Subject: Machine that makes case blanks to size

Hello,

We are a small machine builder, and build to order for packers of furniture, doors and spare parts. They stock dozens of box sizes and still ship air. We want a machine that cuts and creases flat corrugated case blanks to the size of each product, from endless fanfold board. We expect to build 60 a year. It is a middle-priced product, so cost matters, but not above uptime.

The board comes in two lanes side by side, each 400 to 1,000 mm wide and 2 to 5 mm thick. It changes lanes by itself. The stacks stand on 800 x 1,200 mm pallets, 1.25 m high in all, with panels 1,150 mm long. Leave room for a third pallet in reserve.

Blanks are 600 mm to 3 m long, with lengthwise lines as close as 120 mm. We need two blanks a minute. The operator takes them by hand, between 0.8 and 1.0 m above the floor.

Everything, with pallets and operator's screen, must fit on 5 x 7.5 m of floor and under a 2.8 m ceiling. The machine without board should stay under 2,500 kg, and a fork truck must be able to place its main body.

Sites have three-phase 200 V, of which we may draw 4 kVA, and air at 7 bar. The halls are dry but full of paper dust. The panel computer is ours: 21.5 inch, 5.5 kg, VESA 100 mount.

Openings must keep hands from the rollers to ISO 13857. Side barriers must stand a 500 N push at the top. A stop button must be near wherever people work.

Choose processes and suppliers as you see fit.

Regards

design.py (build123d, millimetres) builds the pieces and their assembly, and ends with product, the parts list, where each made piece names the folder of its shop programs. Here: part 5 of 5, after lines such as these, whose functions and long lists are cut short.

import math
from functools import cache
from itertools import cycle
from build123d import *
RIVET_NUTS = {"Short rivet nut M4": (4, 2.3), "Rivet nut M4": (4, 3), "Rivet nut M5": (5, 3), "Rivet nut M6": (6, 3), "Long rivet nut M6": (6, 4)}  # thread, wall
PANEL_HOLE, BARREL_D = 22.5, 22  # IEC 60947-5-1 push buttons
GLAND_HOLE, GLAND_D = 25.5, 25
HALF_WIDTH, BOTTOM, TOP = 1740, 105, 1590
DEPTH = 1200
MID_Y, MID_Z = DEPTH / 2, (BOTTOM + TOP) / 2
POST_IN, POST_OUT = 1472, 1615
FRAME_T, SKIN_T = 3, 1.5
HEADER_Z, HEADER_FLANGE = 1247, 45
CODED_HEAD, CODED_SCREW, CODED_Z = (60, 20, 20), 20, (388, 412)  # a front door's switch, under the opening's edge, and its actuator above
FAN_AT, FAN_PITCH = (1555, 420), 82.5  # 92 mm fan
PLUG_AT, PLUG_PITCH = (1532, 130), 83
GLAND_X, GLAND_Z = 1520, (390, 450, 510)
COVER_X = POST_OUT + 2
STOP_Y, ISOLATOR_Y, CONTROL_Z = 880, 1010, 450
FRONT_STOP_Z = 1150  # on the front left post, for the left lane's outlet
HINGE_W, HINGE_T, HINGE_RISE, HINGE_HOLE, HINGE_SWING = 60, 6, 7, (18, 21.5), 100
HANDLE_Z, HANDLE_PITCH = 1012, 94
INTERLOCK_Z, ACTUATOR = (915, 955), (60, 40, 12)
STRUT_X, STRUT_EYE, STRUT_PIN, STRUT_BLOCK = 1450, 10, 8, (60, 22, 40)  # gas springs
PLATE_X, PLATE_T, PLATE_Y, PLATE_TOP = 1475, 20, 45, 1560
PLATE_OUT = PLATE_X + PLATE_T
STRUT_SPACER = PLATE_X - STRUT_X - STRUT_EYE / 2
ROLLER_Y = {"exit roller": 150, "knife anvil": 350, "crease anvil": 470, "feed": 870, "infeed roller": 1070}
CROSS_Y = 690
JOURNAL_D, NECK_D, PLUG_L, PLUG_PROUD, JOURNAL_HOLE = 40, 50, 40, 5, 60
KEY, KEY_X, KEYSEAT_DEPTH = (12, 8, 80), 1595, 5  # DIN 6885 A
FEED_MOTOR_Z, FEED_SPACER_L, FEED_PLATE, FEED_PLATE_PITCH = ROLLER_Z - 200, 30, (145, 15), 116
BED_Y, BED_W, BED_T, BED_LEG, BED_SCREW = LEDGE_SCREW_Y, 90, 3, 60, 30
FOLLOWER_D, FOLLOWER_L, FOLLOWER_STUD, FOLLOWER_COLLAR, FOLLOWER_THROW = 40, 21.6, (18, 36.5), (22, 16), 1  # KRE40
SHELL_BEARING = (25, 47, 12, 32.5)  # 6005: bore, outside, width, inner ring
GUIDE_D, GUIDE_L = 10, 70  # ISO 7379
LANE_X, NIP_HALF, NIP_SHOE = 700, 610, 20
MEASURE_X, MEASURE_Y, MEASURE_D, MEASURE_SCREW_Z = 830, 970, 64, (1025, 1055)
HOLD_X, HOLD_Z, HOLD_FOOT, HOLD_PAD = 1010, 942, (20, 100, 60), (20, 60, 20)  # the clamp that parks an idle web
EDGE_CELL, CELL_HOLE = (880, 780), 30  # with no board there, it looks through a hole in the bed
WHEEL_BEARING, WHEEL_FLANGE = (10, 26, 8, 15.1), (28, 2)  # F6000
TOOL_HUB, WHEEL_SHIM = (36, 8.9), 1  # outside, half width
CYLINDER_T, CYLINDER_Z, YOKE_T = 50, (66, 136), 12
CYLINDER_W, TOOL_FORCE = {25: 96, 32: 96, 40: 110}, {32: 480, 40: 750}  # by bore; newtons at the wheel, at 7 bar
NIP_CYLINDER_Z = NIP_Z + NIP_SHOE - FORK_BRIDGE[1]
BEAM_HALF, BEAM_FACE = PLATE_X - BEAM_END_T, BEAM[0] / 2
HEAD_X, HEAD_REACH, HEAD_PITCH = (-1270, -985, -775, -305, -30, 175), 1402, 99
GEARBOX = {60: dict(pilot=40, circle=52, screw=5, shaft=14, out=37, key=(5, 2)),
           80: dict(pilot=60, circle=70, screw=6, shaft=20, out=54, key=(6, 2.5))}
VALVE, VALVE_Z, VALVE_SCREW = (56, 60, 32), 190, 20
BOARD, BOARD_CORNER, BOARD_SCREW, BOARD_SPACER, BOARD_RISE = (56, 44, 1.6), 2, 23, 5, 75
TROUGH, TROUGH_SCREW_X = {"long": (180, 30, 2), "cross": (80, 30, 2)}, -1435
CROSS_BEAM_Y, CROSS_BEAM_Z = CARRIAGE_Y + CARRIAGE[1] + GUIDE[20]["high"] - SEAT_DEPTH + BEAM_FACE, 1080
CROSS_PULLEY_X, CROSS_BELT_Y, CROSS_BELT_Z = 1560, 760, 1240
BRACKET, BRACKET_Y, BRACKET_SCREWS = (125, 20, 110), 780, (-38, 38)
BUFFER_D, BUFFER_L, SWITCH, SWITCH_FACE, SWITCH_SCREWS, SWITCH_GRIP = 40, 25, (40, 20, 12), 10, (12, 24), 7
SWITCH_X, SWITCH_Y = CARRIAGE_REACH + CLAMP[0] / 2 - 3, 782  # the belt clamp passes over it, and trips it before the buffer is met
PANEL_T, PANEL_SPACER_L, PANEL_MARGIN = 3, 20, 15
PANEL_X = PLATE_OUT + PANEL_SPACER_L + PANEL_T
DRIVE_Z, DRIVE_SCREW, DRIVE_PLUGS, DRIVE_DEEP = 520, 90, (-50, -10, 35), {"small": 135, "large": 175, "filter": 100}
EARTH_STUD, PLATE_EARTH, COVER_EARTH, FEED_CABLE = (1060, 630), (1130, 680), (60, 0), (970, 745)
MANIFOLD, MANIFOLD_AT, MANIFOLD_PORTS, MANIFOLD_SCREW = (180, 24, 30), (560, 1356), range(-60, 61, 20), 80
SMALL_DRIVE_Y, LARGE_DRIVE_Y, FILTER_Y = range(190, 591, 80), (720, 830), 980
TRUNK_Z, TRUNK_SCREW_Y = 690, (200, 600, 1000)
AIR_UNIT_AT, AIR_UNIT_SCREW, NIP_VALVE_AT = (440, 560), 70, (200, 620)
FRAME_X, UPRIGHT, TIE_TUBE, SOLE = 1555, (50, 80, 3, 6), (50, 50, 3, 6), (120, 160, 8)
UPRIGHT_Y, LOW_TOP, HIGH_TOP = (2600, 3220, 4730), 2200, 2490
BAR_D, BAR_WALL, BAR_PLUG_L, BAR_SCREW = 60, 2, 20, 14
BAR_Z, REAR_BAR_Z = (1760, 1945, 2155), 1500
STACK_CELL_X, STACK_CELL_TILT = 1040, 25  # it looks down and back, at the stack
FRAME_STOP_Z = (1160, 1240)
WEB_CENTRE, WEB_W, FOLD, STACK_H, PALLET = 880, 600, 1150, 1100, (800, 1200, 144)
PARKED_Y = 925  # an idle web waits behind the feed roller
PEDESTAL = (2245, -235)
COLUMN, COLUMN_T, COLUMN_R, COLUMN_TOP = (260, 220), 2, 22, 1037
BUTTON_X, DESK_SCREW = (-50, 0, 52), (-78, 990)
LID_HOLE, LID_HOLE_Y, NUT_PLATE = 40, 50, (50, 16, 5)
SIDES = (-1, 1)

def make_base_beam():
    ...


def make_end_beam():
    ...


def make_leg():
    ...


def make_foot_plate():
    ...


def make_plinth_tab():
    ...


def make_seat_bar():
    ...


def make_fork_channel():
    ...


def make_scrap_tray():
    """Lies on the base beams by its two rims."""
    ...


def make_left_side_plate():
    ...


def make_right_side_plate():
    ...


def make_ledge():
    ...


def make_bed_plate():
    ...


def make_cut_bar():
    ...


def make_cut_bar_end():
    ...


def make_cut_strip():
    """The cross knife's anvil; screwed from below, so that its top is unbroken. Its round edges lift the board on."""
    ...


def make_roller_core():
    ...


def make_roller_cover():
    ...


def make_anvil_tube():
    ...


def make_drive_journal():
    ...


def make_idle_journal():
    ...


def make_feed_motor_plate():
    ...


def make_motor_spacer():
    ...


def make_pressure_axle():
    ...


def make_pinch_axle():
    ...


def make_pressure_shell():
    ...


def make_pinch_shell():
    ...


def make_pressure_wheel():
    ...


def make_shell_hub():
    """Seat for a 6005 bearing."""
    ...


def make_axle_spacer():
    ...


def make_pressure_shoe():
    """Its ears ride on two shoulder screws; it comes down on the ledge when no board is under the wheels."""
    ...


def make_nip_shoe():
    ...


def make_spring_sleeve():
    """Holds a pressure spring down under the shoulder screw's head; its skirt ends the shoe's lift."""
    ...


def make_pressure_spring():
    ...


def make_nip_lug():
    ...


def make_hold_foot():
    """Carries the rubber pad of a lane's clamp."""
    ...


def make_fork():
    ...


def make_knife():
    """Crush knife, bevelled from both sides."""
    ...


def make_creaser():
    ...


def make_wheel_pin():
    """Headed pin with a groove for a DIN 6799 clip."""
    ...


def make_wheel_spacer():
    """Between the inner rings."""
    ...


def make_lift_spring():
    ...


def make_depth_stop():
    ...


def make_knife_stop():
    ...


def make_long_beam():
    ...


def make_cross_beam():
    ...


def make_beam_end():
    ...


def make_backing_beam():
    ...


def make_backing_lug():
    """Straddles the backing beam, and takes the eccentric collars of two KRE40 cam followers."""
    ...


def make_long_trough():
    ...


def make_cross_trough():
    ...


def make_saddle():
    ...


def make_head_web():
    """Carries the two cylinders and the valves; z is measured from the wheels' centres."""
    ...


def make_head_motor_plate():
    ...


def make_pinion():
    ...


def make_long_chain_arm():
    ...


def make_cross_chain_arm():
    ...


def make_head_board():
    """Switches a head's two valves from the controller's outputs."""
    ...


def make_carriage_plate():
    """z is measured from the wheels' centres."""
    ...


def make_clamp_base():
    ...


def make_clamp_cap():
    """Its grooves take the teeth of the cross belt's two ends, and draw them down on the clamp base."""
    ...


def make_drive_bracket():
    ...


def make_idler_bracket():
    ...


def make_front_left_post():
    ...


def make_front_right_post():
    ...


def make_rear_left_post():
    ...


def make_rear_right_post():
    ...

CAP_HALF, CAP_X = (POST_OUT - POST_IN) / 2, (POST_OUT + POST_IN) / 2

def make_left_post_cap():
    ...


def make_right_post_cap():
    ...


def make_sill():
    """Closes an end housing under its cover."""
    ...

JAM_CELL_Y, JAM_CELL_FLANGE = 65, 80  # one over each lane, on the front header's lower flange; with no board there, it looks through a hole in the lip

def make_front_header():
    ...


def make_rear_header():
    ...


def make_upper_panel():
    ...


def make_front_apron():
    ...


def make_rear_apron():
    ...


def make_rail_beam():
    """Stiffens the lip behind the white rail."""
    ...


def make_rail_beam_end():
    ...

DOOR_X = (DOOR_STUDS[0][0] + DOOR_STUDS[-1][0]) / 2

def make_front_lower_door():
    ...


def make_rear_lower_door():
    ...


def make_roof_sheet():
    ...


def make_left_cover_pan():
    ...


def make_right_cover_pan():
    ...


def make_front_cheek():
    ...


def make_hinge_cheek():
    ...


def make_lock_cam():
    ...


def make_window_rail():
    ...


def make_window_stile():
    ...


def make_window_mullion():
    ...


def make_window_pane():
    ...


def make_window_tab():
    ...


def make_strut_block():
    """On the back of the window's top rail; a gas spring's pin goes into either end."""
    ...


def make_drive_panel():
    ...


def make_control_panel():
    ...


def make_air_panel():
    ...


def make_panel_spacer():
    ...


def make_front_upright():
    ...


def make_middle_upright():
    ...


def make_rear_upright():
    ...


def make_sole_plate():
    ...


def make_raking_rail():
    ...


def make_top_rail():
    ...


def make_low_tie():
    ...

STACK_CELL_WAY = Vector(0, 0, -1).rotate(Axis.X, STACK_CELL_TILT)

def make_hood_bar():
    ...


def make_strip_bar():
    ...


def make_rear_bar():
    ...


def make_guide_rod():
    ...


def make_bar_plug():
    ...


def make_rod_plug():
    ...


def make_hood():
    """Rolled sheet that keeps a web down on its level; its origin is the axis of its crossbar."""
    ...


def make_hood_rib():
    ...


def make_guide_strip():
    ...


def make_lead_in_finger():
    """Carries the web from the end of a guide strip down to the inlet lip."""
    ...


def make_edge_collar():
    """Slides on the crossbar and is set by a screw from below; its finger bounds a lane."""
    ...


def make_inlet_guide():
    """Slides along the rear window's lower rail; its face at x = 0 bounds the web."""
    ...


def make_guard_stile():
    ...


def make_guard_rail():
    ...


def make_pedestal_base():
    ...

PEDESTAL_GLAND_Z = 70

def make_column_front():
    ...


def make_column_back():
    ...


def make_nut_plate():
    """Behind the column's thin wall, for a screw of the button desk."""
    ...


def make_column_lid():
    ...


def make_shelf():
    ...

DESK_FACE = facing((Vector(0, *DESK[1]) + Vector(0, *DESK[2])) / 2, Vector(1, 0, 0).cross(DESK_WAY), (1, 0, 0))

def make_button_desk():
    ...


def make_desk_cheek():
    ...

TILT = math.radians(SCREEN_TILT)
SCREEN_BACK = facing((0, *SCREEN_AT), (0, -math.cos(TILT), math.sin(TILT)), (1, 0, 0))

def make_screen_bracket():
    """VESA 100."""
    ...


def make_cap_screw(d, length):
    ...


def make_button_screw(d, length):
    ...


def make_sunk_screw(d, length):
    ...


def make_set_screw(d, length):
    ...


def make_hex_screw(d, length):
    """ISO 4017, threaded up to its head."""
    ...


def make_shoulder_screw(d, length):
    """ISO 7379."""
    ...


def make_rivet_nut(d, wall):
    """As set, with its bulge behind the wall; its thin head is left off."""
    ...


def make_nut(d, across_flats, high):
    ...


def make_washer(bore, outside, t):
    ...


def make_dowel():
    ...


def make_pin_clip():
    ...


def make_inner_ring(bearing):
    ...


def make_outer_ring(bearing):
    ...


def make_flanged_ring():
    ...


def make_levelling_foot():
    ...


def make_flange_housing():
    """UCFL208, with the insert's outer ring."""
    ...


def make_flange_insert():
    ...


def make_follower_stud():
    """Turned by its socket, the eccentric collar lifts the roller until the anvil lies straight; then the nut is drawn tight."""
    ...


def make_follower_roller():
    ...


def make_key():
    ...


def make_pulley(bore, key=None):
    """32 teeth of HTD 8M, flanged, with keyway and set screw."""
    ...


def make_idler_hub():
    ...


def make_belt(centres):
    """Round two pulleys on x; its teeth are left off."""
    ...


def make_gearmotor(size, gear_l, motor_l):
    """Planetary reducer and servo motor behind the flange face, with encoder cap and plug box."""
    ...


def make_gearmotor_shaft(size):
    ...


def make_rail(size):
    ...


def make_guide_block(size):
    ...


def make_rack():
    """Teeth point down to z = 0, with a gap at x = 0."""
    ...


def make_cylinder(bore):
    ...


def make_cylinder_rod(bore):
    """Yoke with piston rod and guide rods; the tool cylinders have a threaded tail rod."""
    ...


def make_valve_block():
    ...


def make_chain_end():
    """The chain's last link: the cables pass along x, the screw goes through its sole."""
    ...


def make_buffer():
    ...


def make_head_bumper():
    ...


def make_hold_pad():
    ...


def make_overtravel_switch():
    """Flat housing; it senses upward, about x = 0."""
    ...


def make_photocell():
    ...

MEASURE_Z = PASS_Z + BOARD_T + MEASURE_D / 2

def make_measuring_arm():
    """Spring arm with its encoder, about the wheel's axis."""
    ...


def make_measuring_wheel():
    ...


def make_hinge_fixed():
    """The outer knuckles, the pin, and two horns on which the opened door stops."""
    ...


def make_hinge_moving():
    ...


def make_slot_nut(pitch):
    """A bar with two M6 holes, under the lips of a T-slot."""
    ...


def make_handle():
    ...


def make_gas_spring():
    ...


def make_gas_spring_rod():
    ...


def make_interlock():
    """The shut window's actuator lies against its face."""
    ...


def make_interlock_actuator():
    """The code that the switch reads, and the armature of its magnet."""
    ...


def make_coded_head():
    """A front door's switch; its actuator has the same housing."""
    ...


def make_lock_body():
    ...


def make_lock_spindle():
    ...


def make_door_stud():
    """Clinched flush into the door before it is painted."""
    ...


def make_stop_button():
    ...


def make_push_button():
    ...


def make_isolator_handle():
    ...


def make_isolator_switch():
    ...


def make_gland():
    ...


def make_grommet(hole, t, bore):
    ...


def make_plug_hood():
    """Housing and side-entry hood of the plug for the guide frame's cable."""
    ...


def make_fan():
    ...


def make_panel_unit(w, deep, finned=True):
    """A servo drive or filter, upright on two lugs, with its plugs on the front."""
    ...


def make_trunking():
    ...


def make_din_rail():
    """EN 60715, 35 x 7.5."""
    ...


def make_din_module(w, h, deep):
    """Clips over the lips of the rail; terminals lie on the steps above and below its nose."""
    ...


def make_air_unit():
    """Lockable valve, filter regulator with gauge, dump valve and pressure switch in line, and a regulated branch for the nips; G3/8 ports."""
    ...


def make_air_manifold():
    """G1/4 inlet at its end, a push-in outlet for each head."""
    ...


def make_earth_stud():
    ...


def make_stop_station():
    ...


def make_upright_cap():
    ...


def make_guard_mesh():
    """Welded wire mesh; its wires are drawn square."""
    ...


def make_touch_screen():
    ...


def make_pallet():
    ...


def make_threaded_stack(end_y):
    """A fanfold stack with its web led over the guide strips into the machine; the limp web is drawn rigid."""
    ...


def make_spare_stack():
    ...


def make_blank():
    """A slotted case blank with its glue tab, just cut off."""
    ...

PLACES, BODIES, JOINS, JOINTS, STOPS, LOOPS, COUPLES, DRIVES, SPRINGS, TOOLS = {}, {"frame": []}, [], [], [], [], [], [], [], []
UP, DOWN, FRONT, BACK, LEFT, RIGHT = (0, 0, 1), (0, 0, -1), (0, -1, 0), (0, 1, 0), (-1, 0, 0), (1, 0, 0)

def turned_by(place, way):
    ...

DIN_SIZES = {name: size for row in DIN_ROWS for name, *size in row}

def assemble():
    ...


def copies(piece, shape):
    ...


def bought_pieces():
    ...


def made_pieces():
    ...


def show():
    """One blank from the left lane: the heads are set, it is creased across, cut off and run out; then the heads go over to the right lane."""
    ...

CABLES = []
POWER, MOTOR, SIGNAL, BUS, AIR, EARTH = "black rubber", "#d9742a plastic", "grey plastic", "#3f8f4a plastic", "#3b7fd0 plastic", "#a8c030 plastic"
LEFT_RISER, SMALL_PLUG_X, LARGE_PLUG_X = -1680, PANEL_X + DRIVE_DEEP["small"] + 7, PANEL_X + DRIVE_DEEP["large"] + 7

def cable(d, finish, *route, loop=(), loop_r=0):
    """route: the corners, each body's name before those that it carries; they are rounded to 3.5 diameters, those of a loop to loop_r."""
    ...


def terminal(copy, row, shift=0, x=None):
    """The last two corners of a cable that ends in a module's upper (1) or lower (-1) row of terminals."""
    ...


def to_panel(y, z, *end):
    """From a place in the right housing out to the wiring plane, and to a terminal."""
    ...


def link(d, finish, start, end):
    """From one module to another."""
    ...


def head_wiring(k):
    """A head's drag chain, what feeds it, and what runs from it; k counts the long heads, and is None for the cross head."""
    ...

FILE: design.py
def panel_wiring():
    """Mains, drives and the modules among themselves."""
    switch, hinge = Vector(HALF_WIDTH - 32, ISOLATOR_Y, MID_Z + CONTROL_Z), DEPTH - 60
    cable(14, POWER, (GLAND_X, DEPTH + 900, 7), (GLAND_X, DEPTH + 160, 7), (GLAND_X, DEPTH + 160, GLAND_Z[0]), (GLAND_X, hinge - 10, GLAND_Z[0]), (1660, hinge - 10, GLAND_Z[0]),
          (1660, hinge - 10, 600), "right cover", (switch.X, hinge, 1100), (switch.X, switch.Y, 1160), (switch.X, switch.Y, switch.Z - 28))
    cable(12, POWER, "right cover", (switch.X, switch.Y, switch.Z + 28), (switch.X, switch.Y, 1420), (switch.X, hinge + 22, 1420), (switch.X, hinge + 22, 1300),
          "frame", (1630, hinge + 22, 900), (1630, hinge + 22, 790), (1630, hinge - 100, 790), (1700, 900, 790), (1700, 300, 790), *terminal("Main breaker-1", 1, 0, 1700))
    inlet, outlet = (PANEL_X + DRIVE_DEEP["filter"] + 14, FILTER_Y, DRIVE_Z + DRIVE_PLUGS[0]), (PANEL_X + DRIVE_DEEP["filter"] + 14, FILTER_Y, DRIVE_Z + DRIVE_PLUGS[2])
    for (x, y, z), end, dz in ((inlet, ("Main breaker-1", -1), -10), (outlet, ("Contactor-1", 1), 10)):
        corner, last = terminal(*end, 0, 1690 + dz)
        duct = TRUNK_Z + dz
        cable(10, POWER, (x, y, z), (1690 - dz, y, z), (1690 - dz, y, duct), (PANEL_X + 25, y - 40, duct), (PANEL_X + 25, corner[1], duct), (corner[0], corner[1], duct), corner, last)
    link(10, POWER, ("Contactor-1", -1, 0, 1680), ("Contactor-2", 1))
    for (d, finish), level, start in zip(((10, POWER), (6, BUS)), DRIVE_PLUGS, (("Contactor-2", -1), ("Motion controller-1", -1, -50))):
        z, (corner, last) = DRIVE_Z + level, terminal(*start, *[0] * (len(start) < 3), 1712)
        cable(d, finish, last, corner, (SMALL_PLUG_X + 20, 140 + level / 2, 900), (SMALL_PLUG_X, 140 + level / 2, z), (SMALL_PLUG_X, SMALL_DRIVE_Y[0] - 9, z))
        row = [(SMALL_PLUG_X, y) for y in SMALL_DRIVE_Y] + [(LARGE_PLUG_X, y) for y in LARGE_DRIVE_Y]
        for (x0, y0), (x1, y1) in zip(row, row[1:]):
            cable(d, finish, (x0, y0 + 9, z), *[(x0, y0 + 30, z), (x1, y1 - 48, z)] * (x0 != x1), (x1, y1 - 9, z))
    link(5, POWER, ("Main breaker-1", -1, 18), ("Control breaker-1", 1))
    link(5, POWER, ("Control breaker-1", -1), ("Power supply-1", -1))
    link(5, SIGNAL, ("Power supply-1", 1), ("Control breaker-2", 1))
    link(5, SIGNAL, ("Control breaker-2", -1), ("Terminal strip-1", -1, -60))
    for n, copy in enumerate(("Motion controller-1", "IO station-1", "Safety relay-1")):
        link(5, SIGNAL, ("Terminal strip-1", 1, 15 * n - 60), (copy, -1, -6))
    link(5, BUS, ("Motion controller-1", 1, 40), ("IO station-1", 1, -76))
    link(5, SIGNAL, ("Terminal strip-1", 1, -15), ("Terminal strip-2", -1, -24))
    link(5, SIGNAL, ("Terminal strip-2", -1, 48), ("IO station-1", -1, 2))
    link(5, SIGNAL, ("Safety relay-1", 1), ("Terminal strip-2", 1, -30))
    link(4, SIGNAL, ("Safety relay-1", 1, -7), ("Motion controller-1", 1, 20))
    link(4, SIGNAL, ("Safety relay-1", 1, 7), ("IO station-1", 1, 70))
    for n in (1, 2):
        link(4, SIGNAL, ("Safety relay-1", -1, 3 * n), (f"Contactor-{n}", 1, 15))
    stud = (PANEL_X + 14, *EARTH_STUD)
    core = GLAND_Z[0] + 10  # the mains cable's earth core leaves it inside the gland
    cable(5, EARTH, (GLAND_X, DEPTH - 12, core), (GLAND_X, hinge + 10, core), (1560, EARTH_STUD[0], core + 30), (1560, *EARTH_STUD), stud)
    cable(5, EARTH, stud, *to_panel(*EARTH_STUD, "Terminal strip-1", -1, 60))
    plate, cheek = Vector(PLATE_OUT + 14, *PLATE_EARTH), Vector(COVER_X + COVER_EARTH[0], DEPTH - FRAME_T - 14, MID_Z)
    cable(5, EARTH, stud, (1575, *EARTH_STUD), (1575, *PLATE_EARTH), plate)
    for s in SIDES:
        side = lambda x, y, z: (s * x, y, z)
        cable(5, EARTH, side(*plate), side(1540, *PLATE_EARTH), side(1540, 1148, 740), side(1600, 1148, 740), "left cover" if s < 0 else "right cover",
              side(cheek.X, 1148, 780), side(cheek.X, 1148, cheek.Z), side(*cheek))
    cable(4, SIGNAL, (FAN_AT[0], FAN_AT[1] + 46, TOP - 16), (FAN_AT[0], 560, TOP - 16), (FAN_AT[0], 560, 1500), *to_panel(560, 1500, "Terminal strip-2", 1, 0))


def machine_wiring():
    """What lies in the cabinet and in the left housing."""
    floor = CROSS_BEAM_Z + BEAM_FACE + TROUGH["cross"][2]
    feed_plug = (-PLATE_OUT - FEED_SPACER_L + 221, ROLLER_Y["feed"], FEED_MOTOR_Z + 54)
    y, z, drop = CROSS_BEAM_Y + 20, floor + 9, DRIVE_Z + DRIVE_PLUGS[2] + 14
    cable(10, MOTOR, (LARGE_PLUG_X, LARGE_DRIVE_Y[1], drop), (LARGE_PLUG_X, LARGE_DRIVE_Y[1], 700), (1660, y, 900), (1660, y, z), (LEFT_RISER, y, z), (LEFT_RISER, FEED_CABLE[0], z),
          (LEFT_RISER, *FEED_CABLE), (feed_plug[0], *FEED_CABLE), (*feed_plug[:2], FEED_CABLE[1]), feed_plug)
    y, plug = CROSS_BEAM_Y + 31, (-CROSS_PULLEY_X, BRACKET_Y + BRACKET[1] + 181, CROSS_BELT_Z + 54)
    cable(10, MOTOR, (LARGE_PLUG_X, LARGE_DRIVE_Y[0], drop), (LARGE_PLUG_X, LARGE_DRIVE_Y[0], 700), (1645, y, 900), (1645, y, z + 3), (-1640, y, z + 3), (-1640, y, 1360), (*plug[:2], 1360), plug)
    y, port = CROSS_BEAM_Y - 19, Vector(-PANEL_X - 30, *AIR_UNIT_AT)
    cable(10, AIR, (-GLAND_X, DEPTH + 900, 5), (-GLAND_X, DEPTH + 160, 5), (-GLAND_X, DEPTH + 160, GLAND_Z[0]), (-GLAND_X, 1100, GLAND_Z[0]), (port.X, 900, 440), (port.X, 680, 440), (port.X, 680, port.Z), port + (0, 110, 0))
    cable(10, AIR, port - (0, 110, 0), port - (0, 170, 0), (LEFT_RISER, port.Y - 170, port.Z), (LEFT_RISER, port.Y - 170, z), (LEFT_RISER, y, z), (1600, y, z), (1600, y, 1400), (1600, 740, 1400),
          (PANEL_X + 10, 740, MANIFOLD_AT[1]), (PANEL_X + 10, MANIFOLD_AT[0] + MANIFOLD[0] / 2, MANIFOLD_AT[1]))
    valve = Vector(-PANEL_X, *NIP_VALVE_AT)
    cable(6, AIR, port + (0, -110, -14), port + (0, -140, -14), (valve.X - 8, valve.Y, port.Z - 14), valve + (-8, 0, -VALVE[1] / 2))
    left = [[valve + (-VALVE[2], 8, 0), (LEFT_RISER - 14, valve.Y + 8, valve.Z)], [port + (0, 35, 78), port + (0, 35, 120), (LEFT_RISER - 21, port.Y + 35, port.Z + 120)],
            ["left cover", (42 - HALF_WIDTH, STOP_Y, MID_Z + CONTROL_Z), (-1665, STOP_Y, MID_Z + CONTROL_Z), (-1665, DEPTH - 40, 1450), (-1665, DEPTH - 40, 1380), "frame", (-1650, DEPTH - 50, 1000), (-1650, 800, 1000)]]
    for n, start in enumerate(left):
        x, y, z = Vector(start[-1]).X, CROSS_BEAM_Y - 29, floor + 8 + 5.5 * n
        cable(5, SIGNAL, *start, *[(x, Vector(start[-1]).Y, 1000)] * (n < 2), (x, y, 1060), (x, y, z), *to_panel(y, z, *[("IO station-1", -1, 10 + 8 * n), ("Terminal strip-2", -1, 0)][n > 1]))
    x, z = SWITCH_X + SWITCH[0] - SWITCH_FACE, floor + 3
    cable(4, SIGNAL, (-x, SWITCH_Y, z), (6 - PLATE_X, SWITCH_Y, z), (6 - PLATE_X, y, z), *to_panel(y, z, "IO station-1", -1, 26))
    cable(4, SIGNAL, (x, SWITCH_Y, z), (x + 16, SWITCH_Y, z), (PLATE_X - 8, y - 4, z), *to_panel(y - 4, z, "IO station-1", -1, 34))
    cable(5, SIGNAL, "right cover", (HALF_WIDTH - 42, STOP_Y, MID_Z + CONTROL_Z), (1660, STOP_Y, MID_Z + CONTROL_Z), (1660, STOP_Y, 1480), (1660, DEPTH - 30, 1480), (1660, DEPTH - 30, 1400),
          "frame", (1645, DEPTH - 40, 1000), (1645, 1000, 1000), *to_panel(800, 1000, "Terminal strip-2", -1, 12))
    back = CROSS_BEAM_Y + BEAM_FACE + 12
    for n, s in enumerate(SIDES):
        starts = [[(s * MEASURE_X + 40, MEASURE_Y, MEASURE_Z + 20), (s * MEASURE_X + 40, MEASURE_Y, 1040)],
                  [(s * (EDGE_CELL[0] + dx), y, CROSS_BEAM_Z - BEAM_FACE - 10) for dx, y in ((17, EDGE_CELL[1]), (60, EDGE_CELL[1]), (60, back))]]
        for m, start in enumerate(starts):
            z = 1125 + 6 * (2 * n + m)
            cable(5, SIGNAL, *start, (start[-1][0], back, z), (1380, back, z), (1440, 975, z), *to_panel(975, z, "IO station-1", -1, 42 + 8 * (2 * n + m)))
        top, nip_x, nip_y = NIP_CYLINDER_Z + CYLINDER_Z[1], s * (LANE_X + NIP_HALF), ROLLER_Y["infeed roller"] + 20
        cable(6, AIR, (nip_x, nip_y, top), (nip_x, nip_y, top + 50), (s * HOLD_X, nip_y, top + 50), (s * HOLD_X, back + 30, top + 50), (s * HOLD_X, back + 30, HOLD_Z + CYLINDER_Z[1]))
        for m, reeds in enumerate(((s * (HOLD_X - 20), back + 25, HOLD_Z + CYLINDER_Z[1]), (nip_x + s * 15, ROLLER_Y["infeed roller"], top))):
            z = 1150 + 5 * (2 * n + m)
            cable(4, SIGNAL, reeds, (*reeds[:2], z), (reeds[0], back, z), (1380, back, z), (1440, 975, z), *to_panel(975, z, "IO station-1", -1, 8 * (2 * n + m) - 44))
        for m, k in enumerate(SIDES):  # a twin hose to each cylinder of the nip
            x, y, z = s * LANE_X + k * NIP_HALF, valve.Y + s * (12 + 5 * k), 1110 + 7 * (2 * n + m)
            cable(6, AIR, (valve.X - 8, y, valve.Z + VALVE[1] / 2), (valve.X - 8, y, 700), (LEFT_RISER + 14, y, 730), (LEFT_RISER + 14, y, z), (LEFT_RISER + 14, 1000, z), (-1440, 1000, z),
                  (-1400, back + 10, z), (x, back + 10, z), (x, ROLLER_Y["infeed roller"] - 20, z), (x, ROLLER_Y["infeed roller"] - 20, NIP_CYLINDER_Z + CYLINDER_Z[1]))
    x, top, under = POST_IN - 9, INTERLOCK_Z[1] + 15, HEADER_Z - 6
    fronts = [[(x, 55, top)], [(-x, 55, top), (-x, 55, under), (x, 55, under)], [(WEB_CENTRE + 17, JAM_CELL_Y, under), (x, JAM_CELL_Y, under)],
              [(17 - WEB_CENTRE, JAM_CELL_Y, under), (40 - WEB_CENTRE, JAM_CELL_Y, under), (70 - WEB_CENTRE, JAM_CELL_Y + 12, under), (x, JAM_CELL_Y + 12, under)]]
    for n, start in enumerate(fronts):
        z, gap = 1060 + 30 * n, PLATE_OUT + PANEL_SPACER_L / 2
        cable(4, SIGNAL, *start, (x, start[-1][1], z), (x, 200, z), (gap, 200, z), (gap, 80, z), *to_panel(80, z, *[("Terminal strip-2", -1, -60 + 12 * n), ("IO station-1", -1, 8 * n - 76)][n > 1]))


def outside_wiring():
    """To the pedestal, and from the plug on the roof to the guide frame."""
    (px, py), back = PEDESTAL, DEPTH + 200
    screen = (Pos(*PEDESTAL, 0) * SCREEN_BACK * Pos(0, 90, 0)).position
    cable(11, POWER, *to_panel(900, 760, "Motion controller-1", -1, 40)[::-1], (1620, 1130, 760), (1620, 1130, GLAND_Z[1]), (GLAND_X, 1130, GLAND_Z[1]), (GLAND_X, back, GLAND_Z[1]), (GLAND_X, back, 25), (1700, back, 5.5), (px - 4.5, back, 5.5), (px - 4.5, py + 480, 5.5), (px - 4.5, py + 260, PEDESTAL_GLAND_Z),
          (px - 4.5, py + LID_HOLE_Y, PEDESTAL_GLAND_Z), (px - 4.5, py + LID_HOLE_Y, COLUMN_TOP + 60), screen + Vector(0, math.cos(TILT), -math.sin(TILT)) * 50, screen)
    stop_rear, *rears = [(Pos(*PEDESTAL, 0) * DESK_FACE * Pos(x, 0, -42)).position for x in BUTTON_X]
    x, y = px + 5.5, back + 15
    cable(9, SIGNAL, *to_panel(900, 745, "Terminal strip-2", -1, 24)[::-1], (1605, 1115, 745), (1605, 1115, GLAND_Z[2]), (GLAND_X, 1115, GLAND_Z[2]), (GLAND_X, y, GLAND_Z[2]), (GLAND_X, y, 25), (1700, y, 4.5),
          (x + 10, y, 4.5), (x + 10, py + 480, 4.5), (x, py + 260, PEDESTAL_GLAND_Z), (x, py + 20, PEDESTAL_GLAND_Z), (x, py + 20, 965), (px - 10, py - 105, 965), stop_rear)
    for n, rear in enumerate(rears, 1):
        x, y = px + 5 * (n - 1), py + LID_HOLE_Y - 9
        plug = screen + (20 + 12 * n, 0, 0)
        cable(4, SIGNAL, rear, rear + Vector(turned_by(DESK_FACE, DOWN)) * 14, (x, py - 125, 975), (x, y, 975), (x, y, COLUMN_TOP + 40), plug + Vector(0, math.cos(TILT), -math.sin(TILT)) * 40, plug)
    cable(8, SIGNAL, (*PLUG_AT, TOP), (*PLUG_AT, 1480), *to_panel(PLUG_AT[1], 1480, "Terminal strip-2", 1, 30))
    x, station = FRAME_X + 45, sum(FRAME_STOP_Z) / 2 - 32
    _, cell, bar = STACK_CELL_WAY * (BAR_D / 2 + 10) + (0, UPRIGHT_Y[2], REAR_BAR_Z)
    cable(8, SIGNAL, (PLUG_AT[0] + 52, PLUG_AT[1], TOP + 34), (x + 10, PLUG_AT[1], TOP + 34), (x + 10, PLUG_AT[1] + 120, TOP + 4), (x - 5, DEPTH + 40, TOP + 4), (x - 5, DEPTH + 40, 200), (x, UPRIGHT_Y[1] - 12, 200), (x, UPRIGHT_Y[1] - 12, station))
    for s in SIDES:
        y = UPRIGHT_Y[2] - 100
        cable(6, SIGNAL, (s * x, UPRIGHT_Y[1] + 12, station), (s * x, UPRIGHT_Y[1] + 12, 60), (s * x, UPRIGHT_Y[1] + 140, 3), (s * x, y, 3), (s * FRAME_X, y + 54, 100), (s * FRAME_X, y + 54, bar), (s * 1450, y + 54, bar),
              (s * 1400, cell, bar), (s * (STACK_CELL_X + 17), cell, bar))
    cable(6, SIGNAL, (17 - STACK_CELL_X, cell, bar), (STACK_CELL_X - 17, cell, bar))


def safety_wiring():
    """From the front left post's stop button and the front doors' switches, in a plane of their own before the control panel."""
    plane, y, z = 1730, CROSS_BEAM_Y - 29, CROSS_BEAM_Z + BEAM_FACE + TROUGH["cross"][2] + 24.5
    cable(5, SIGNAL, (-CAP_X, 42, FRONT_STOP_Z), (-CAP_X, 65, FRONT_STOP_Z), (-1630, 90, FRONT_STOP_Z), (-1630, y, FRONT_STOP_Z), (-1630, y, z),
          *to_panel(y, z, "Terminal strip-2", -1, -12, plane))
    for s, z, x, y, pin in ((-1, 344, 1548, 60, -60), (1, 352, 1532, 75, -45)):
        cable(4, SIGNAL, (s * DOOR_X, 13, CODED_Z[0] - CODED_HEAD[2] / 2), (s * DOOR_X, 13, z), (x, 13, z), (x, y, 1000), *to_panel(y, 1000, "Terminal strip-2", 1, pin, plane))


def wiring():
    for k in (*range(len(HEAD_X)), None):
        head_wiring(k)
    panel_wiring()
    machine_wiring()
    outside_wiring()
    safety_wiring()
    return CABLES


if __name__ == "__main__":
    order = assemble()
    assembly = Compound(children=[
        *copies("End beam", make_end_beam()),  # End beam
        *copies("Base beam", make_base_beam()),  # Base beam
        *copies("Leg", make_leg()),  # Leg
        *copies("Foot plate", make_foot_plate()),  # Foot plate
        *copies("Fork channel", make_fork_channel()),  # Fork channel
        *copies("Plinth tab", make_plinth_tab()),  # Plinth tab
        *copies("Seat bar", make_seat_bar()),  # Seat bar
        *copies("Left side plate", make_left_side_plate()),  # Left side plate
        *copies("Roller core", make_roller_core()),  # Roller core
        *copies("Drive journal", make_drive_journal()),  # Drive journal
        *copies("Idle journal", make_idle_journal()),  # Idle journal
        *copies("Roller cover", make_roller_cover()),  # Roller cover
        *copies("Anvil tube", make_anvil_tube()),  # Anvil tube
        *copies("Right side plate", make_right_side_plate()),  # Right side plate
        *copies("Cut bar", make_cut_bar()),  # Cut bar
        *copies("Cut bar end", make_cut_bar_end()),  # Cut bar end
        *copies("Cut strip", make_cut_strip()),  # Cut strip
        *copies("Ledge", make_ledge()),  # Ledge
        *copies("Bed plate", make_bed_plate()),  # Bed plate
        *copies("Pressure shell", make_pressure_shell()),  # Pressure shell
        *copies("Shell hub", make_shell_hub()),  # Shell hub
        *copies("Pressure wheel", make_pressure_wheel()),  # Pressure wheel
        *copies("Pressure axle", make_pressure_axle()),  # Pressure axle
        *copies("Axle spacer", make_axle_spacer()),  # Axle spacer
        *copies("Pressure shoe", make_pressure_shoe()),  # Pressure shoe
        *copies("Pressure spring", make_pressure_spring()),  # Pressure spring
        *copies("Spring sleeve", make_spring_sleeve()),  # Spring sleeve
        *copies("Cross beam", make_cross_beam()),  # Cross beam
        *copies("Beam end", make_beam_end()),  # Beam end
        *copies("Nip lug", make_nip_lug()),  # Nip lug
        *copies("Cross trough", make_cross_trough()),  # Cross trough
        *copies("Hold foot", make_hold_foot()),  # Hold foot
        *copies("Pinch shell", make_pinch_shell()),  # Pinch shell
        *copies("Pinch axle", make_pinch_axle()),  # Pinch axle
        *copies("Nip shoe", make_nip_shoe()),  # Nip shoe
        *copies("Carriage plate", make_carriage_plate()),  # Carriage plate
        *copies("Clamp base", make_clamp_base()),  # Clamp base
        *copies("Lift spring", make_lift_spring()),  # Lift spring
        *copies("Knife stop", make_knife_stop()),  # Knife stop
        *copies("Fork", make_fork()),  # Fork
        *copies("Knife", make_knife()),  # Knife
        *copies("Wheel spacer", make_wheel_spacer()),  # Wheel spacer
        *copies("Wheel pin", make_wheel_pin()),  # Wheel pin
        *copies("Depth stop", make_depth_stop()),  # Depth stop
        *copies("Creaser", make_creaser()),  # Creaser
        *copies("Long beam", make_long_beam()),  # Long beam
        *copies("Long trough", make_long_trough()),  # Long trough
        *copies("Saddle", make_saddle()),  # Saddle
        *copies("Head web", make_head_web()),  # Head web
        *copies("Head motor plate", make_head_motor_plate()),  # Head motor plate
        *copies("Pinion", make_pinion()),  # Pinion
        *copies("Long chain arm", make_long_chain_arm()),  # Long chain arm
        *copies("Head board", make_head_board()),  # Head board
        *copies("Panel spacer", make_panel_spacer()),  # Panel spacer
        *copies("Backing beam", make_backing_beam()),  # Backing beam
        *copies("Backing lug", make_backing_lug()),  # Backing lug
        *copies("Feed motor plate", make_feed_motor_plate()),  # Feed motor plate
        *copies("Motor spacer", make_motor_spacer()),  # Motor spacer
        *copies("Drive bracket", make_drive_bracket()),  # Drive bracket
        *copies("Idler bracket", make_idler_bracket()),  # Idler bracket
        *copies("Clamp cap", make_clamp_cap()),  # Clamp cap
        *copies("Cross chain arm", make_cross_chain_arm()),  # Cross chain arm
        *copies("Scrap tray", make_scrap_tray()),  # Scrap tray
        *copies("Drive panel", make_drive_panel()),  # Drive panel
        *copies("Control panel", make_control_panel()),  # Control panel
        *copies("Air panel", make_air_panel()),  # Air panel
        *copies("Front left post", make_front_left_post()),  # Front left post
        *copies("Front right post", make_front_right_post()),  # Front right post
        *copies("Rail beam", make_rail_beam()),  # Rail beam
        *copies("Rail beam end", make_rail_beam_end()),  # Rail beam end
        *copies("Front header", make_front_header()),  # Front header
        *copies("Front apron", make_front_apron()),  # Front apron
        *copies("Front lower door", make_front_lower_door()),  # Front lower door
        *copies("Rear lower door", make_rear_lower_door()),  # Rear lower door
        *copies("Rear right post", make_rear_right_post()),  # Rear right post
        *copies("Rear left post", make_rear_left_post()),  # Rear left post
        *copies("Rear header", make_rear_header()),  # Rear header
        *copies("Rear apron", make_rear_apron()),  # Rear apron
        *copies("Sill", make_sill()),  # Sill
        *copies("Left post cap", make_left_post_cap()),  # Left post cap
        *copies("Right post cap", make_right_post_cap()),  # Right post cap
        *copies("Upper panel", make_upper_panel()),  # Upper panel
        *copies("Window rail", make_window_rail()),  # Window rail
        *copies("Window stile", make_window_stile()),  # Window stile
        *copies("Window mullion", make_window_mullion()),  # Window mullion
        *copies("Window pane", make_window_pane()),  # Window pane
        *copies("Strut block", make_strut_block()),  # Strut block
        *copies("Roof sheet", make_roof_sheet()),  # Roof sheet
        *copies("Left cover pan", make_left_cover_pan()),  # Left cover pan
        *copies("Front cheek", make_front_cheek()),  # Front cheek
        *copies("Hinge cheek", make_hinge_cheek()),  # Hinge cheek
        *copies("Lock cam", make_lock_cam()),  # Lock cam
        *copies("Right cover pan", make_right_cover_pan()),  # Right cover pan
        *copies("Front upright", make_front_upright()),  # Front upright
        *copies("Raking rail", make_raking_rail()),  # Raking rail
        *copies("Low tie", make_low_tie()),  # Low tie
        *copies("Middle upright", make_middle_upright()),  # Middle upright
        *copies("Top rail", make_top_rail()),  # Top rail
        *copies("Rear upright", make_rear_upright()),  # Rear upright
        *copies("Sole plate", make_sole_plate()),  # Sole plate
        *copies("Hood bar", make_hood_bar()),  # Hood bar
        *copies("Bar plug", make_bar_plug()),  # Bar plug
        *copies("Hood rib", make_hood_rib()),  # Hood rib
        *copies("Hood", make_hood()),  # Hood
        *copies("Strip bar", make_strip_bar()),  # Strip bar
        *copies("Edge collar", make_edge_collar()),  # Edge collar
        *copies("Rear bar", make_rear_bar()),  # Rear bar
        *copies("Guide rod", make_guide_rod()),  # Guide rod
        *copies("Rod plug", make_rod_plug()),  # Rod plug
        *copies("Lead-in finger", make_lead_in_finger()),  # Lead-in finger
        *copies("Guide strip", make_guide_strip()),  # Guide strip
        *copies("Window tab", make_window_tab()),  # Window tab
        *copies("Inlet guide", make_inlet_guide()),  # Inlet guide
        *copies("Guard stile", make_guard_stile()),  # Guard stile
        *copies("Guard rail", make_guard_rail()),  # Guard rail
        *copies("Pedestal base", make_pedestal_base()),  # Pedestal base
        *copies("Column front", make_column_front()),  # Column front
        *copies("Nut plate", make_nut_plate()),  # Nut plate
        *copies("Column back", make_column_back()),  # Column back
        *copies("Shelf", make_shelf()),  # Shelf
        *copies("Column lid", make_column_lid()),  # Column lid
        *copies("Screen bracket", make_screen_bracket()),  # Screen bracket
        *copies("Button desk", make_button_desk()),  # Button desk
        *copies("Desk cheek", make_desk_cheek()),  # Desk cheek
        *copies("Long rivet nut M6", make_rivet_nut(*RIVET_NUTS["Long rivet nut M6"])),  # Long rivet nut M6
        *copies("Levelling foot", make_levelling_foot()),  # Levelling foot
        *copies("Thin nut M20", make_nut(20, 30, 10)),  # Thin nut M20
        *copies("Dowel", make_dowel()),  # Dowel
        *copies("Flange bearing", make_flange_housing()),  # Flange bearing
        *copies("Flange bearing insert", make_flange_insert()),  # Flange bearing insert
        *copies("Washer M12", make_washer(13, 24, 2.5)),  # Washer M12
        *copies("Earth stud", make_earth_stud()),  # Earth stud
        *copies("Shell bearing outer ring", make_outer_ring(SHELL_BEARING)),  # Shell bearing outer ring
        *copies("Shell bearing inner ring", make_inner_ring(SHELL_BEARING)),  # Shell bearing inner ring
        *copies("Shoulder screw", make_shoulder_screw(GUIDE_D, GUIDE_L)),  # Shoulder screw
        *copies("Rail 20", make_rail(20)),  # Rail 20
        *copies("Chain end", make_chain_end()),  # Chain end
        *copies("Cylinder 25", make_cylinder(25)),  # Cylinder 25
        *copies("Cylinder 25 rod", make_cylinder_rod(25)),  # Cylinder 25 rod
        *copies("Hold pad", make_hold_pad()),  # Hold pad
        *copies("Measuring arm", make_measuring_arm()),  # Measuring arm
        *copies("Measuring wheel", make_measuring_wheel()),  # Measuring wheel
        *copies("Photocell", make_photocell()),  # Photocell
        *copies("Guide block 20", make_guide_block(20)),  # Guide block 20
        *copies("Valve block", make_valve_block()),  # Valve block
        *copies("Cylinder 32", make_cylinder(32)),  # Cylinder 32
        *copies("Cylinder 32 rod", make_cylinder_rod(32)),  # Cylinder 32 rod
        *copies("Thin nut M8", make_nut(8, 13, 4)),  # Thin nut M8
        *copies("Wheel bearing outer ring", make_flanged_ring()),  # Wheel bearing outer ring
        *copies("Wheel bearing inner ring", make_inner_ring(WHEEL_BEARING)),  # Wheel bearing inner ring
        *copies("Wheel shim", make_washer(10.1, 14, WHEEL_SHIM)),  # Wheel shim
        *copies("Pin clip", make_pin_clip()),  # Pin clip
        *copies("Rail 25", make_rail(25)),  # Rail 25
        *copies("Rack", make_rack()),  # Rack
        *copies("Guide block 25", make_guide_block(25)),  # Guide block 25
        *copies("Head bumper", make_head_bumper()),  # Head bumper
        *copies("Cylinder 40", make_cylinder(40)),  # Cylinder 40
        *copies("Cylinder 40 rod", make_cylinder_rod(40)),  # Cylinder 40 rod
        *copies("Head gearmotor", make_gearmotor(60, 62, 105)),  # Head gearmotor
        *copies("Head gearmotor shaft", make_gearmotor_shaft(60)),  # Head gearmotor shaft
        *copies("Board spacer", make_washer(3.2, 6, BOARD_SPACER)),  # Board spacer
        *copies("Nut M5", make_nut(5, 8, 4.7)),  # Nut M5
        *copies("Follower stud", make_follower_stud()),  # Follower stud
        *copies("Follower roller", make_follower_roller()),  # Follower roller
        *copies("Follower nut", make_nut(FOLLOWER_STUD[0], 27, 15)),  # Follower nut
        *copies("Feed gearmotor", make_gearmotor(80, 105, 160)),  # Feed gearmotor
        *copies("Feed gearmotor shaft", make_gearmotor_shaft(80)),  # Feed gearmotor shaft
        *copies("Washer M8", make_washer(8.4, 16, 1.6)),  # Washer M8
        *copies("Key", make_key()),  # Key
        *copies("Motor pulley", make_pulley(GEARBOX[80]["shaft"], GEARBOX[80]["key"])),  # Motor pulley
        *copies("Roller pulley", make_pulley(JOURNAL_D, (KEY[0], KEY[1] - KEYSEAT_DEPTH))),  # Roller pulley
        *copies("Belt 656", make_belt(200)),  # Belt 656
        *copies("Belt 496", make_belt(120)),  # Belt 496
        *copies("Belt 1056", make_belt(400)),  # Belt 1056
        *copies("Cross gearmotor", make_gearmotor(80, 85, 140)),  # Cross gearmotor
        *copies("Cross gearmotor shaft", make_gearmotor_shaft(80)),  # Cross gearmotor shaft
        *copies("Idler hub", make_idler_hub()),  # Idler hub
        *copies("Idler wheel", make_pulley(25)),  # Idler wheel
        *copies("Nut M12", make_nut(12, 18, 10.8)),  # Nut M12
        *copies("Cross belt", make_belt(2 * CROSS_PULLEY_X)),  # Cross belt
        *copies("Buffer", make_buffer()),  # Buffer
        *copies("Overtravel switch", make_overtravel_switch()),  # Overtravel switch
        *copies("Rivet nut M5", make_rivet_nut(*RIVET_NUTS["Rivet nut M5"])),  # Rivet nut M5
        *copies("Head servo drive", make_panel_unit(45, DRIVE_DEEP["small"])),  # Head servo drive
        *copies("Main servo drive", make_panel_unit(70, DRIVE_DEEP["large"])),  # Main servo drive
        *copies("Line filter", make_panel_unit(60, DRIVE_DEEP["filter"], False)),  # Line filter
        *copies("Trunking", make_trunking()),  # Trunking
        *copies("Nut M6", make_nut(6, 10, 5.2)),  # Nut M6
        *copies("Rivet nut M4", make_rivet_nut(*RIVET_NUTS["Rivet nut M4"])),  # Rivet nut M4
        *copies("DIN rail", make_din_rail()),  # DIN rail
        *copies("Main breaker", make_din_module(*DIN_SIZES["Main breaker"])),  # Main breaker
        *copies("Control breaker", make_din_module(*DIN_SIZES["Control breaker"])),  # Control breaker
        *copies("Contactor", make_din_module(*DIN_SIZES["Contactor"])),  # Contactor
        *copies("Power supply", make_din_module(*DIN_SIZES["Power supply"])),  # Power supply
        *copies("Terminal strip", make_din_module(*DIN_SIZES["Terminal strip"])),  # Terminal strip
        *copies("Motion controller", make_din_module(*DIN_SIZES["Motion controller"])),  # Motion controller
        *copies("IO station", make_din_module(*DIN_SIZES["IO station"])),  # IO station
        *copies("Safety relay", make_din_module(*DIN_SIZES["Safety relay"])),  # Safety relay
        *copies("Air manifold", make_air_manifold()),  # Air manifold
        *copies("Rivet nut M6", make_rivet_nut(*RIVET_NUTS["Rivet nut M6"])),  # Rivet nut M6
        *copies("Air unit", make_air_unit()),  # Air unit

        *copies("Door stud", make_door_stud()),  # Door stud
        *copies("Gland", make_gland()),  # Gland
        *copies("Gland nut", make_nut(GLAND_D, 32, 6)),  # Gland nut
        *copies("Fan", make_fan()),  # Fan
        *copies("Nut M4", make_nut(4, 7, 3.2)),  # Nut M4
        *copies("Plug hood", make_plug_hood()),  # Plug hood
        *copies("Interlock", make_interlock()),  # Interlock
        *copies("Handle nut", make_slot_nut(HANDLE_PITCH)),  # Handle nut
        *copies("Slot nut", make_slot_nut(2 * HINGE_HOLE[0])),  # Slot nut
        *copies("Handle", make_handle()),  # Handle
        *copies("Interlock actuator", make_interlock_actuator()),  # Interlock actuator
        *copies("Door switch", make_coded_head()),  # Door switch
        *copies("Door actuator", make_coded_head()),  # Door actuator
        *copies("Gas spring", make_gas_spring()),  # Gas spring
        *copies("Gas spring rod", make_gas_spring_rod()),  # Gas spring rod
        *copies("Strut pin", make_shoulder_screw(STRUT_PIN, STRUT_EYE)),  # Strut pin
        *copies("Hinge fixed leaf", make_hinge_fixed()),  # Hinge fixed leaf
        *copies("Hinge moving leaf", make_hinge_moving()),  # Hinge moving leaf
        *copies("Strut spacer", make_washer(8.2, 14, STRUT_SPACER)),  # Strut spacer
        *copies("Strut post", make_shoulder_screw(STRUT_PIN, STRUT_SPACER + STRUT_EYE)),  # Strut post
        *copies("Lock body", make_lock_body()),  # Lock body
        *copies("Lock spindle", make_lock_spindle()),  # Lock spindle
        *copies("Stop button", make_stop_button()),  # Stop button
        *copies("Button nut", make_nut(BARREL_D, 27, 6)),  # Button nut
        *copies("Isolator handle", make_isolator_handle()),  # Isolator handle
        *copies("Isolator switch", make_isolator_switch()),  # Isolator switch
        *copies("Upright cap", make_upright_cap()),  # Upright cap
        *copies("Stop station", make_stop_station()),  # Stop station
        *copies("Short rivet nut M4", make_rivet_nut(*RIVET_NUTS["Short rivet nut M4"])),  # Short rivet nut M4
        *copies("Guard mesh", make_guard_mesh()),  # Guard mesh
        *copies("Grommet", make_grommet(GLAND_HOLE, COLUMN_T, 21)),  # Grommet
        *copies("Lid grommet", make_grommet(LID_HOLE, FRAME_T, 30)),  # Lid grommet
        *copies("Push button", make_push_button()),  # Push button
        *copies("Touch screen", make_touch_screen()),  # Touch screen
        *copies("Pallet", make_pallet()),  # Pallet
        *copies("Spare stack", make_spare_stack()),  # Spare stack
        *copies("Threaded stack", make_threaded_stack(CROSS_Y + 8)),  # Threaded stack
        *copies("Parked stack", make_threaded_stack(PARKED_Y)),  # Parked stack
        *copies("Blank", make_blank()),  # Blank
        *copies("Black screw M5x12", make_button_screw(5, 12)),  # Black screw M5x12
        *copies("Black screw M6x14", make_button_screw(6, 14)),  # Black screw M6x14
        *copies("Black screw M6x16", make_button_screw(6, 16)),  # Black screw M6x16
        *copies("Button screw M4x6", make_button_screw(4, 6)),  # Button screw M4x6
        *copies("Button screw M4x8", make_button_screw(4, 8)),  # Button screw M4x8
        *copies("Button screw M4x12", make_button_screw(4, 12)),  # Button screw M4x12
        *copies("Button screw M4x35", make_button_screw(4, 35)),  # Button screw M4x35
        *copies("Button screw M5x10", make_button_screw(5, 10)),  # Button screw M5x10
        *copies("Button screw M5x12", make_button_screw(5, 12)),  # Button screw M5x12
        *copies("Button screw M5x20", make_button_screw(5, 20)),  # Button screw M5x20
        *copies("Button screw M5x30", make_button_screw(5, 30)),  # Button screw M5x30
        *copies("Button screw M6x12", make_button_screw(6, 12)),  # Button screw M6x12
        *copies("Button screw M6x16", make_button_screw(6, 16)),  # Button screw M6x16
        *copies("Button screw M6x30", make_button_screw(6, 30)),  # Button screw M6x30
        *copies("Cap screw M3x10", make_cap_screw(3, 10)),  # Cap screw M3x10
        *copies("Cap screw M4x25", make_cap_screw(4, 25)),  # Cap screw M4x25
        *copies("Cap screw M4x30", make_cap_screw(4, 30)),  # Cap screw M4x30
        *copies("Cap screw M5x12", make_cap_screw(5, 12)),  # Cap screw M5x12
        *copies("Cap screw M5x16", make_cap_screw(5, 16)),  # Cap screw M5x16
        *copies("Cap screw M5x25", make_cap_screw(5, 25)),  # Cap screw M5x25
        *copies("Cap screw M5x40", make_cap_screw(5, 40)),  # Cap screw M5x40
        *copies("Cap screw M6x12", make_cap_screw(6, 12)),  # Cap screw M6x12
        *copies("Cap screw M6x16", make_cap_screw(6, 16)),  # Cap screw M6x16
        *copies("Cap screw M6x20", make_cap_screw(6, 20)),  # Cap screw M6x20
        *copies("Cap screw M6x25", make_cap_screw(6, 25)),  # Cap screw M6x25
        *copies("Cap screw M6x30", make_cap_screw(6, 30)),  # Cap screw M6x30
        *copies("Cap screw M6x35", make_cap_screw(6, 35)),  # Cap screw M6x35
        *copies("Cap screw M6x50", make_cap_screw(6, 50)),  # Cap screw M6x50
        *copies("Cap screw M6x70", make_cap_screw(6, 70)),  # Cap screw M6x70
        *copies("Cap screw M8x16", make_cap_screw(8, 16)),  # Cap screw M8x16
        *copies("Cap screw M8x20", make_cap_screw(8, 20)),  # Cap screw M8x20
        *copies("Cap screw M8x25", make_cap_screw(8, 25)),  # Cap screw M8x25
        *copies("Cap screw M8x35", make_cap_screw(8, 35)),  # Cap screw M8x35
        *copies("Cap screw M8x60", make_cap_screw(8, 60)),  # Cap screw M8x60
        *copies("Cap screw M10x35", make_cap_screw(10, 35)),  # Cap screw M10x35
        *copies("Cap screw M12x35", make_cap_screw(12, 35)),  # Cap screw M12x35
        *copies("Cap screw M12x40", make_cap_screw(12, 40)),  # Cap screw M12x40
        *copies("Cap screw M12x70", make_cap_screw(12, 70)),  # Cap screw M12x70
        *copies("Hex screw M8x90", make_hex_screw(8, 90)),  # Hex screw M8x90
        *copies("Set screw M5x5", make_set_screw(5, 5)),  # Set screw M5x5
        *copies("Set screw M6x6", make_set_screw(6, 6)),  # Set screw M6x6
        *copies("Set screw M6x16", make_set_screw(6, 16)),  # Set screw M6x16
        *copies("Set screw M6x20", make_set_screw(6, 20)),  # Set screw M6x20
        *copies("Set screw M8x8", make_set_screw(8, 8)),  # Set screw M8x8
        *copies("Set screw M8x12", make_set_screw(8, 12)),  # Set screw M8x12
        *copies("Sunk screw M4x12", make_sunk_screw(4, 12)),  # Sunk screw M4x12
        *copies("Sunk screw M6x55", make_sunk_screw(6, 55)),  # Sunk screw M6x55
    ])
    product = {
        "name": "On-demand box making machine",
        "yearly": 60,
        "pieces": made_pieces() | bought_pieces(),
        "bodies": BODIES,
        # Screws on the heads, rollers, pulleys, bearings and rails, and the idler's and the followers' nuts, are set with medium threadlocker; it is no join here
        "joins": JOINS,
        "joints": JOINTS,
        "stops": STOPS,
        "loops": LOOPS,
        "couples": COUPLES,
        "drives": DRIVES,
        "tools": TOOLS,
        "springs": SPRINGS,
        "tolerances": {"together": [[f"{side} side plate", piece] for side in ("Left", "Right") for piece in ("Seat bar", "Beam end")]},  # dowelled once the frame is aligned
        "carries": [{"on": [f"Bed plate-{k + 1}" for k in range(len(BED_Y))], "newtons": 50}],  # the largest blank
        # Supply: three-phase 200 V, 4 kVA, 20 A: mains cable > door isolator > main breaker > line filter > two contactors in series > the eight drives, plug to plug.
        # 24 V 10 A: main breaker > 10 A breaker > power supply > 10 A breaker > terminal strips > controller, I/O station, safety relay, drive logic, fan, touch screen (8 A in all).
        # Air, 7 bar, 100 Nl/min: air unit > manifold > a hose in each drag chain > the head's valves > cylinders.
        # Its second regulator (3 to 5 bar, to suit the board) > a valve for each lane > nip and clamp, whose twin hoses are drawn as one
        # Feed motor (1 kW, 17 A peak) and cross motor (750 W): a main servo drive each, by an orange hybrid cable of 2.5 mm2 with the encoder's pairs, in the cross trough.
        # Head motors (200 W, 5.8 A peak): a head servo drive each, by an orange chain cable of 4 x 0.5 mm2 and a black one for the encoder, in the head's drag chain. No axis has a brake.
        # The controller commands the drives and the I/O station by the green EtherCAT cable, which also carries the drives' 24 V and their safe torque off.
        # Tool valves and reed switches: the head's board, from short-circuit-proof 0.5 A outputs of the I/O station, by the grey cable in the drag chain.
        # Nip valves, dump valve and pressure switch: I/O station, by grey cables in the cross trough.
        # Measuring wheels: the I/O station's counters. Edge cells, jam cells, overtravel switches and the reed switches of nips and clamps: its inputs, a grey cable each.
        # Stack cells: its inputs, by the roof plug and the upper terminal strip.
        # Six stop buttons (covers, front left post, guide frame by the roof plug, pedestal by a grey cable of its own), both window interlocks and both front doors' switches:
        # in series on two channels, by the upper terminal strip, to the safety relay. At once it has the controller brake the drives, and drops the supply of the I/O station's outputs,
        # and so the dump valve; 0.5 s later it drops both contactors and the drives' torque (by the controller).
        # Start and reset buttons: the touch screen's inputs.
        # Touch screen: 24 V and Ethernet by the pedestal's cable. Fan: upper terminal strip.
        # Earth: mains cable > stud on the drive panel > earth terminals, and studs on both side plates > a strap to each end cover; the motors' by their cables.
        "cables": wiring(),
        "order": order,
        "show": show(),
        "spec": {"size": [None, None, HIGH_TOP], "grams": 1950000, "volts": 200, "watts": 4000, "mates": [["Screen bracket-1", "VESA 100"]],
                 "loads": [{"on": "Anvil tube-1", "newtons": 6 * TOOL_FORCE[40], "way": DOWN}, {"on": "Cut strip-1", "newtons": TOOL_FORCE[32], "way": DOWN}]},
    }
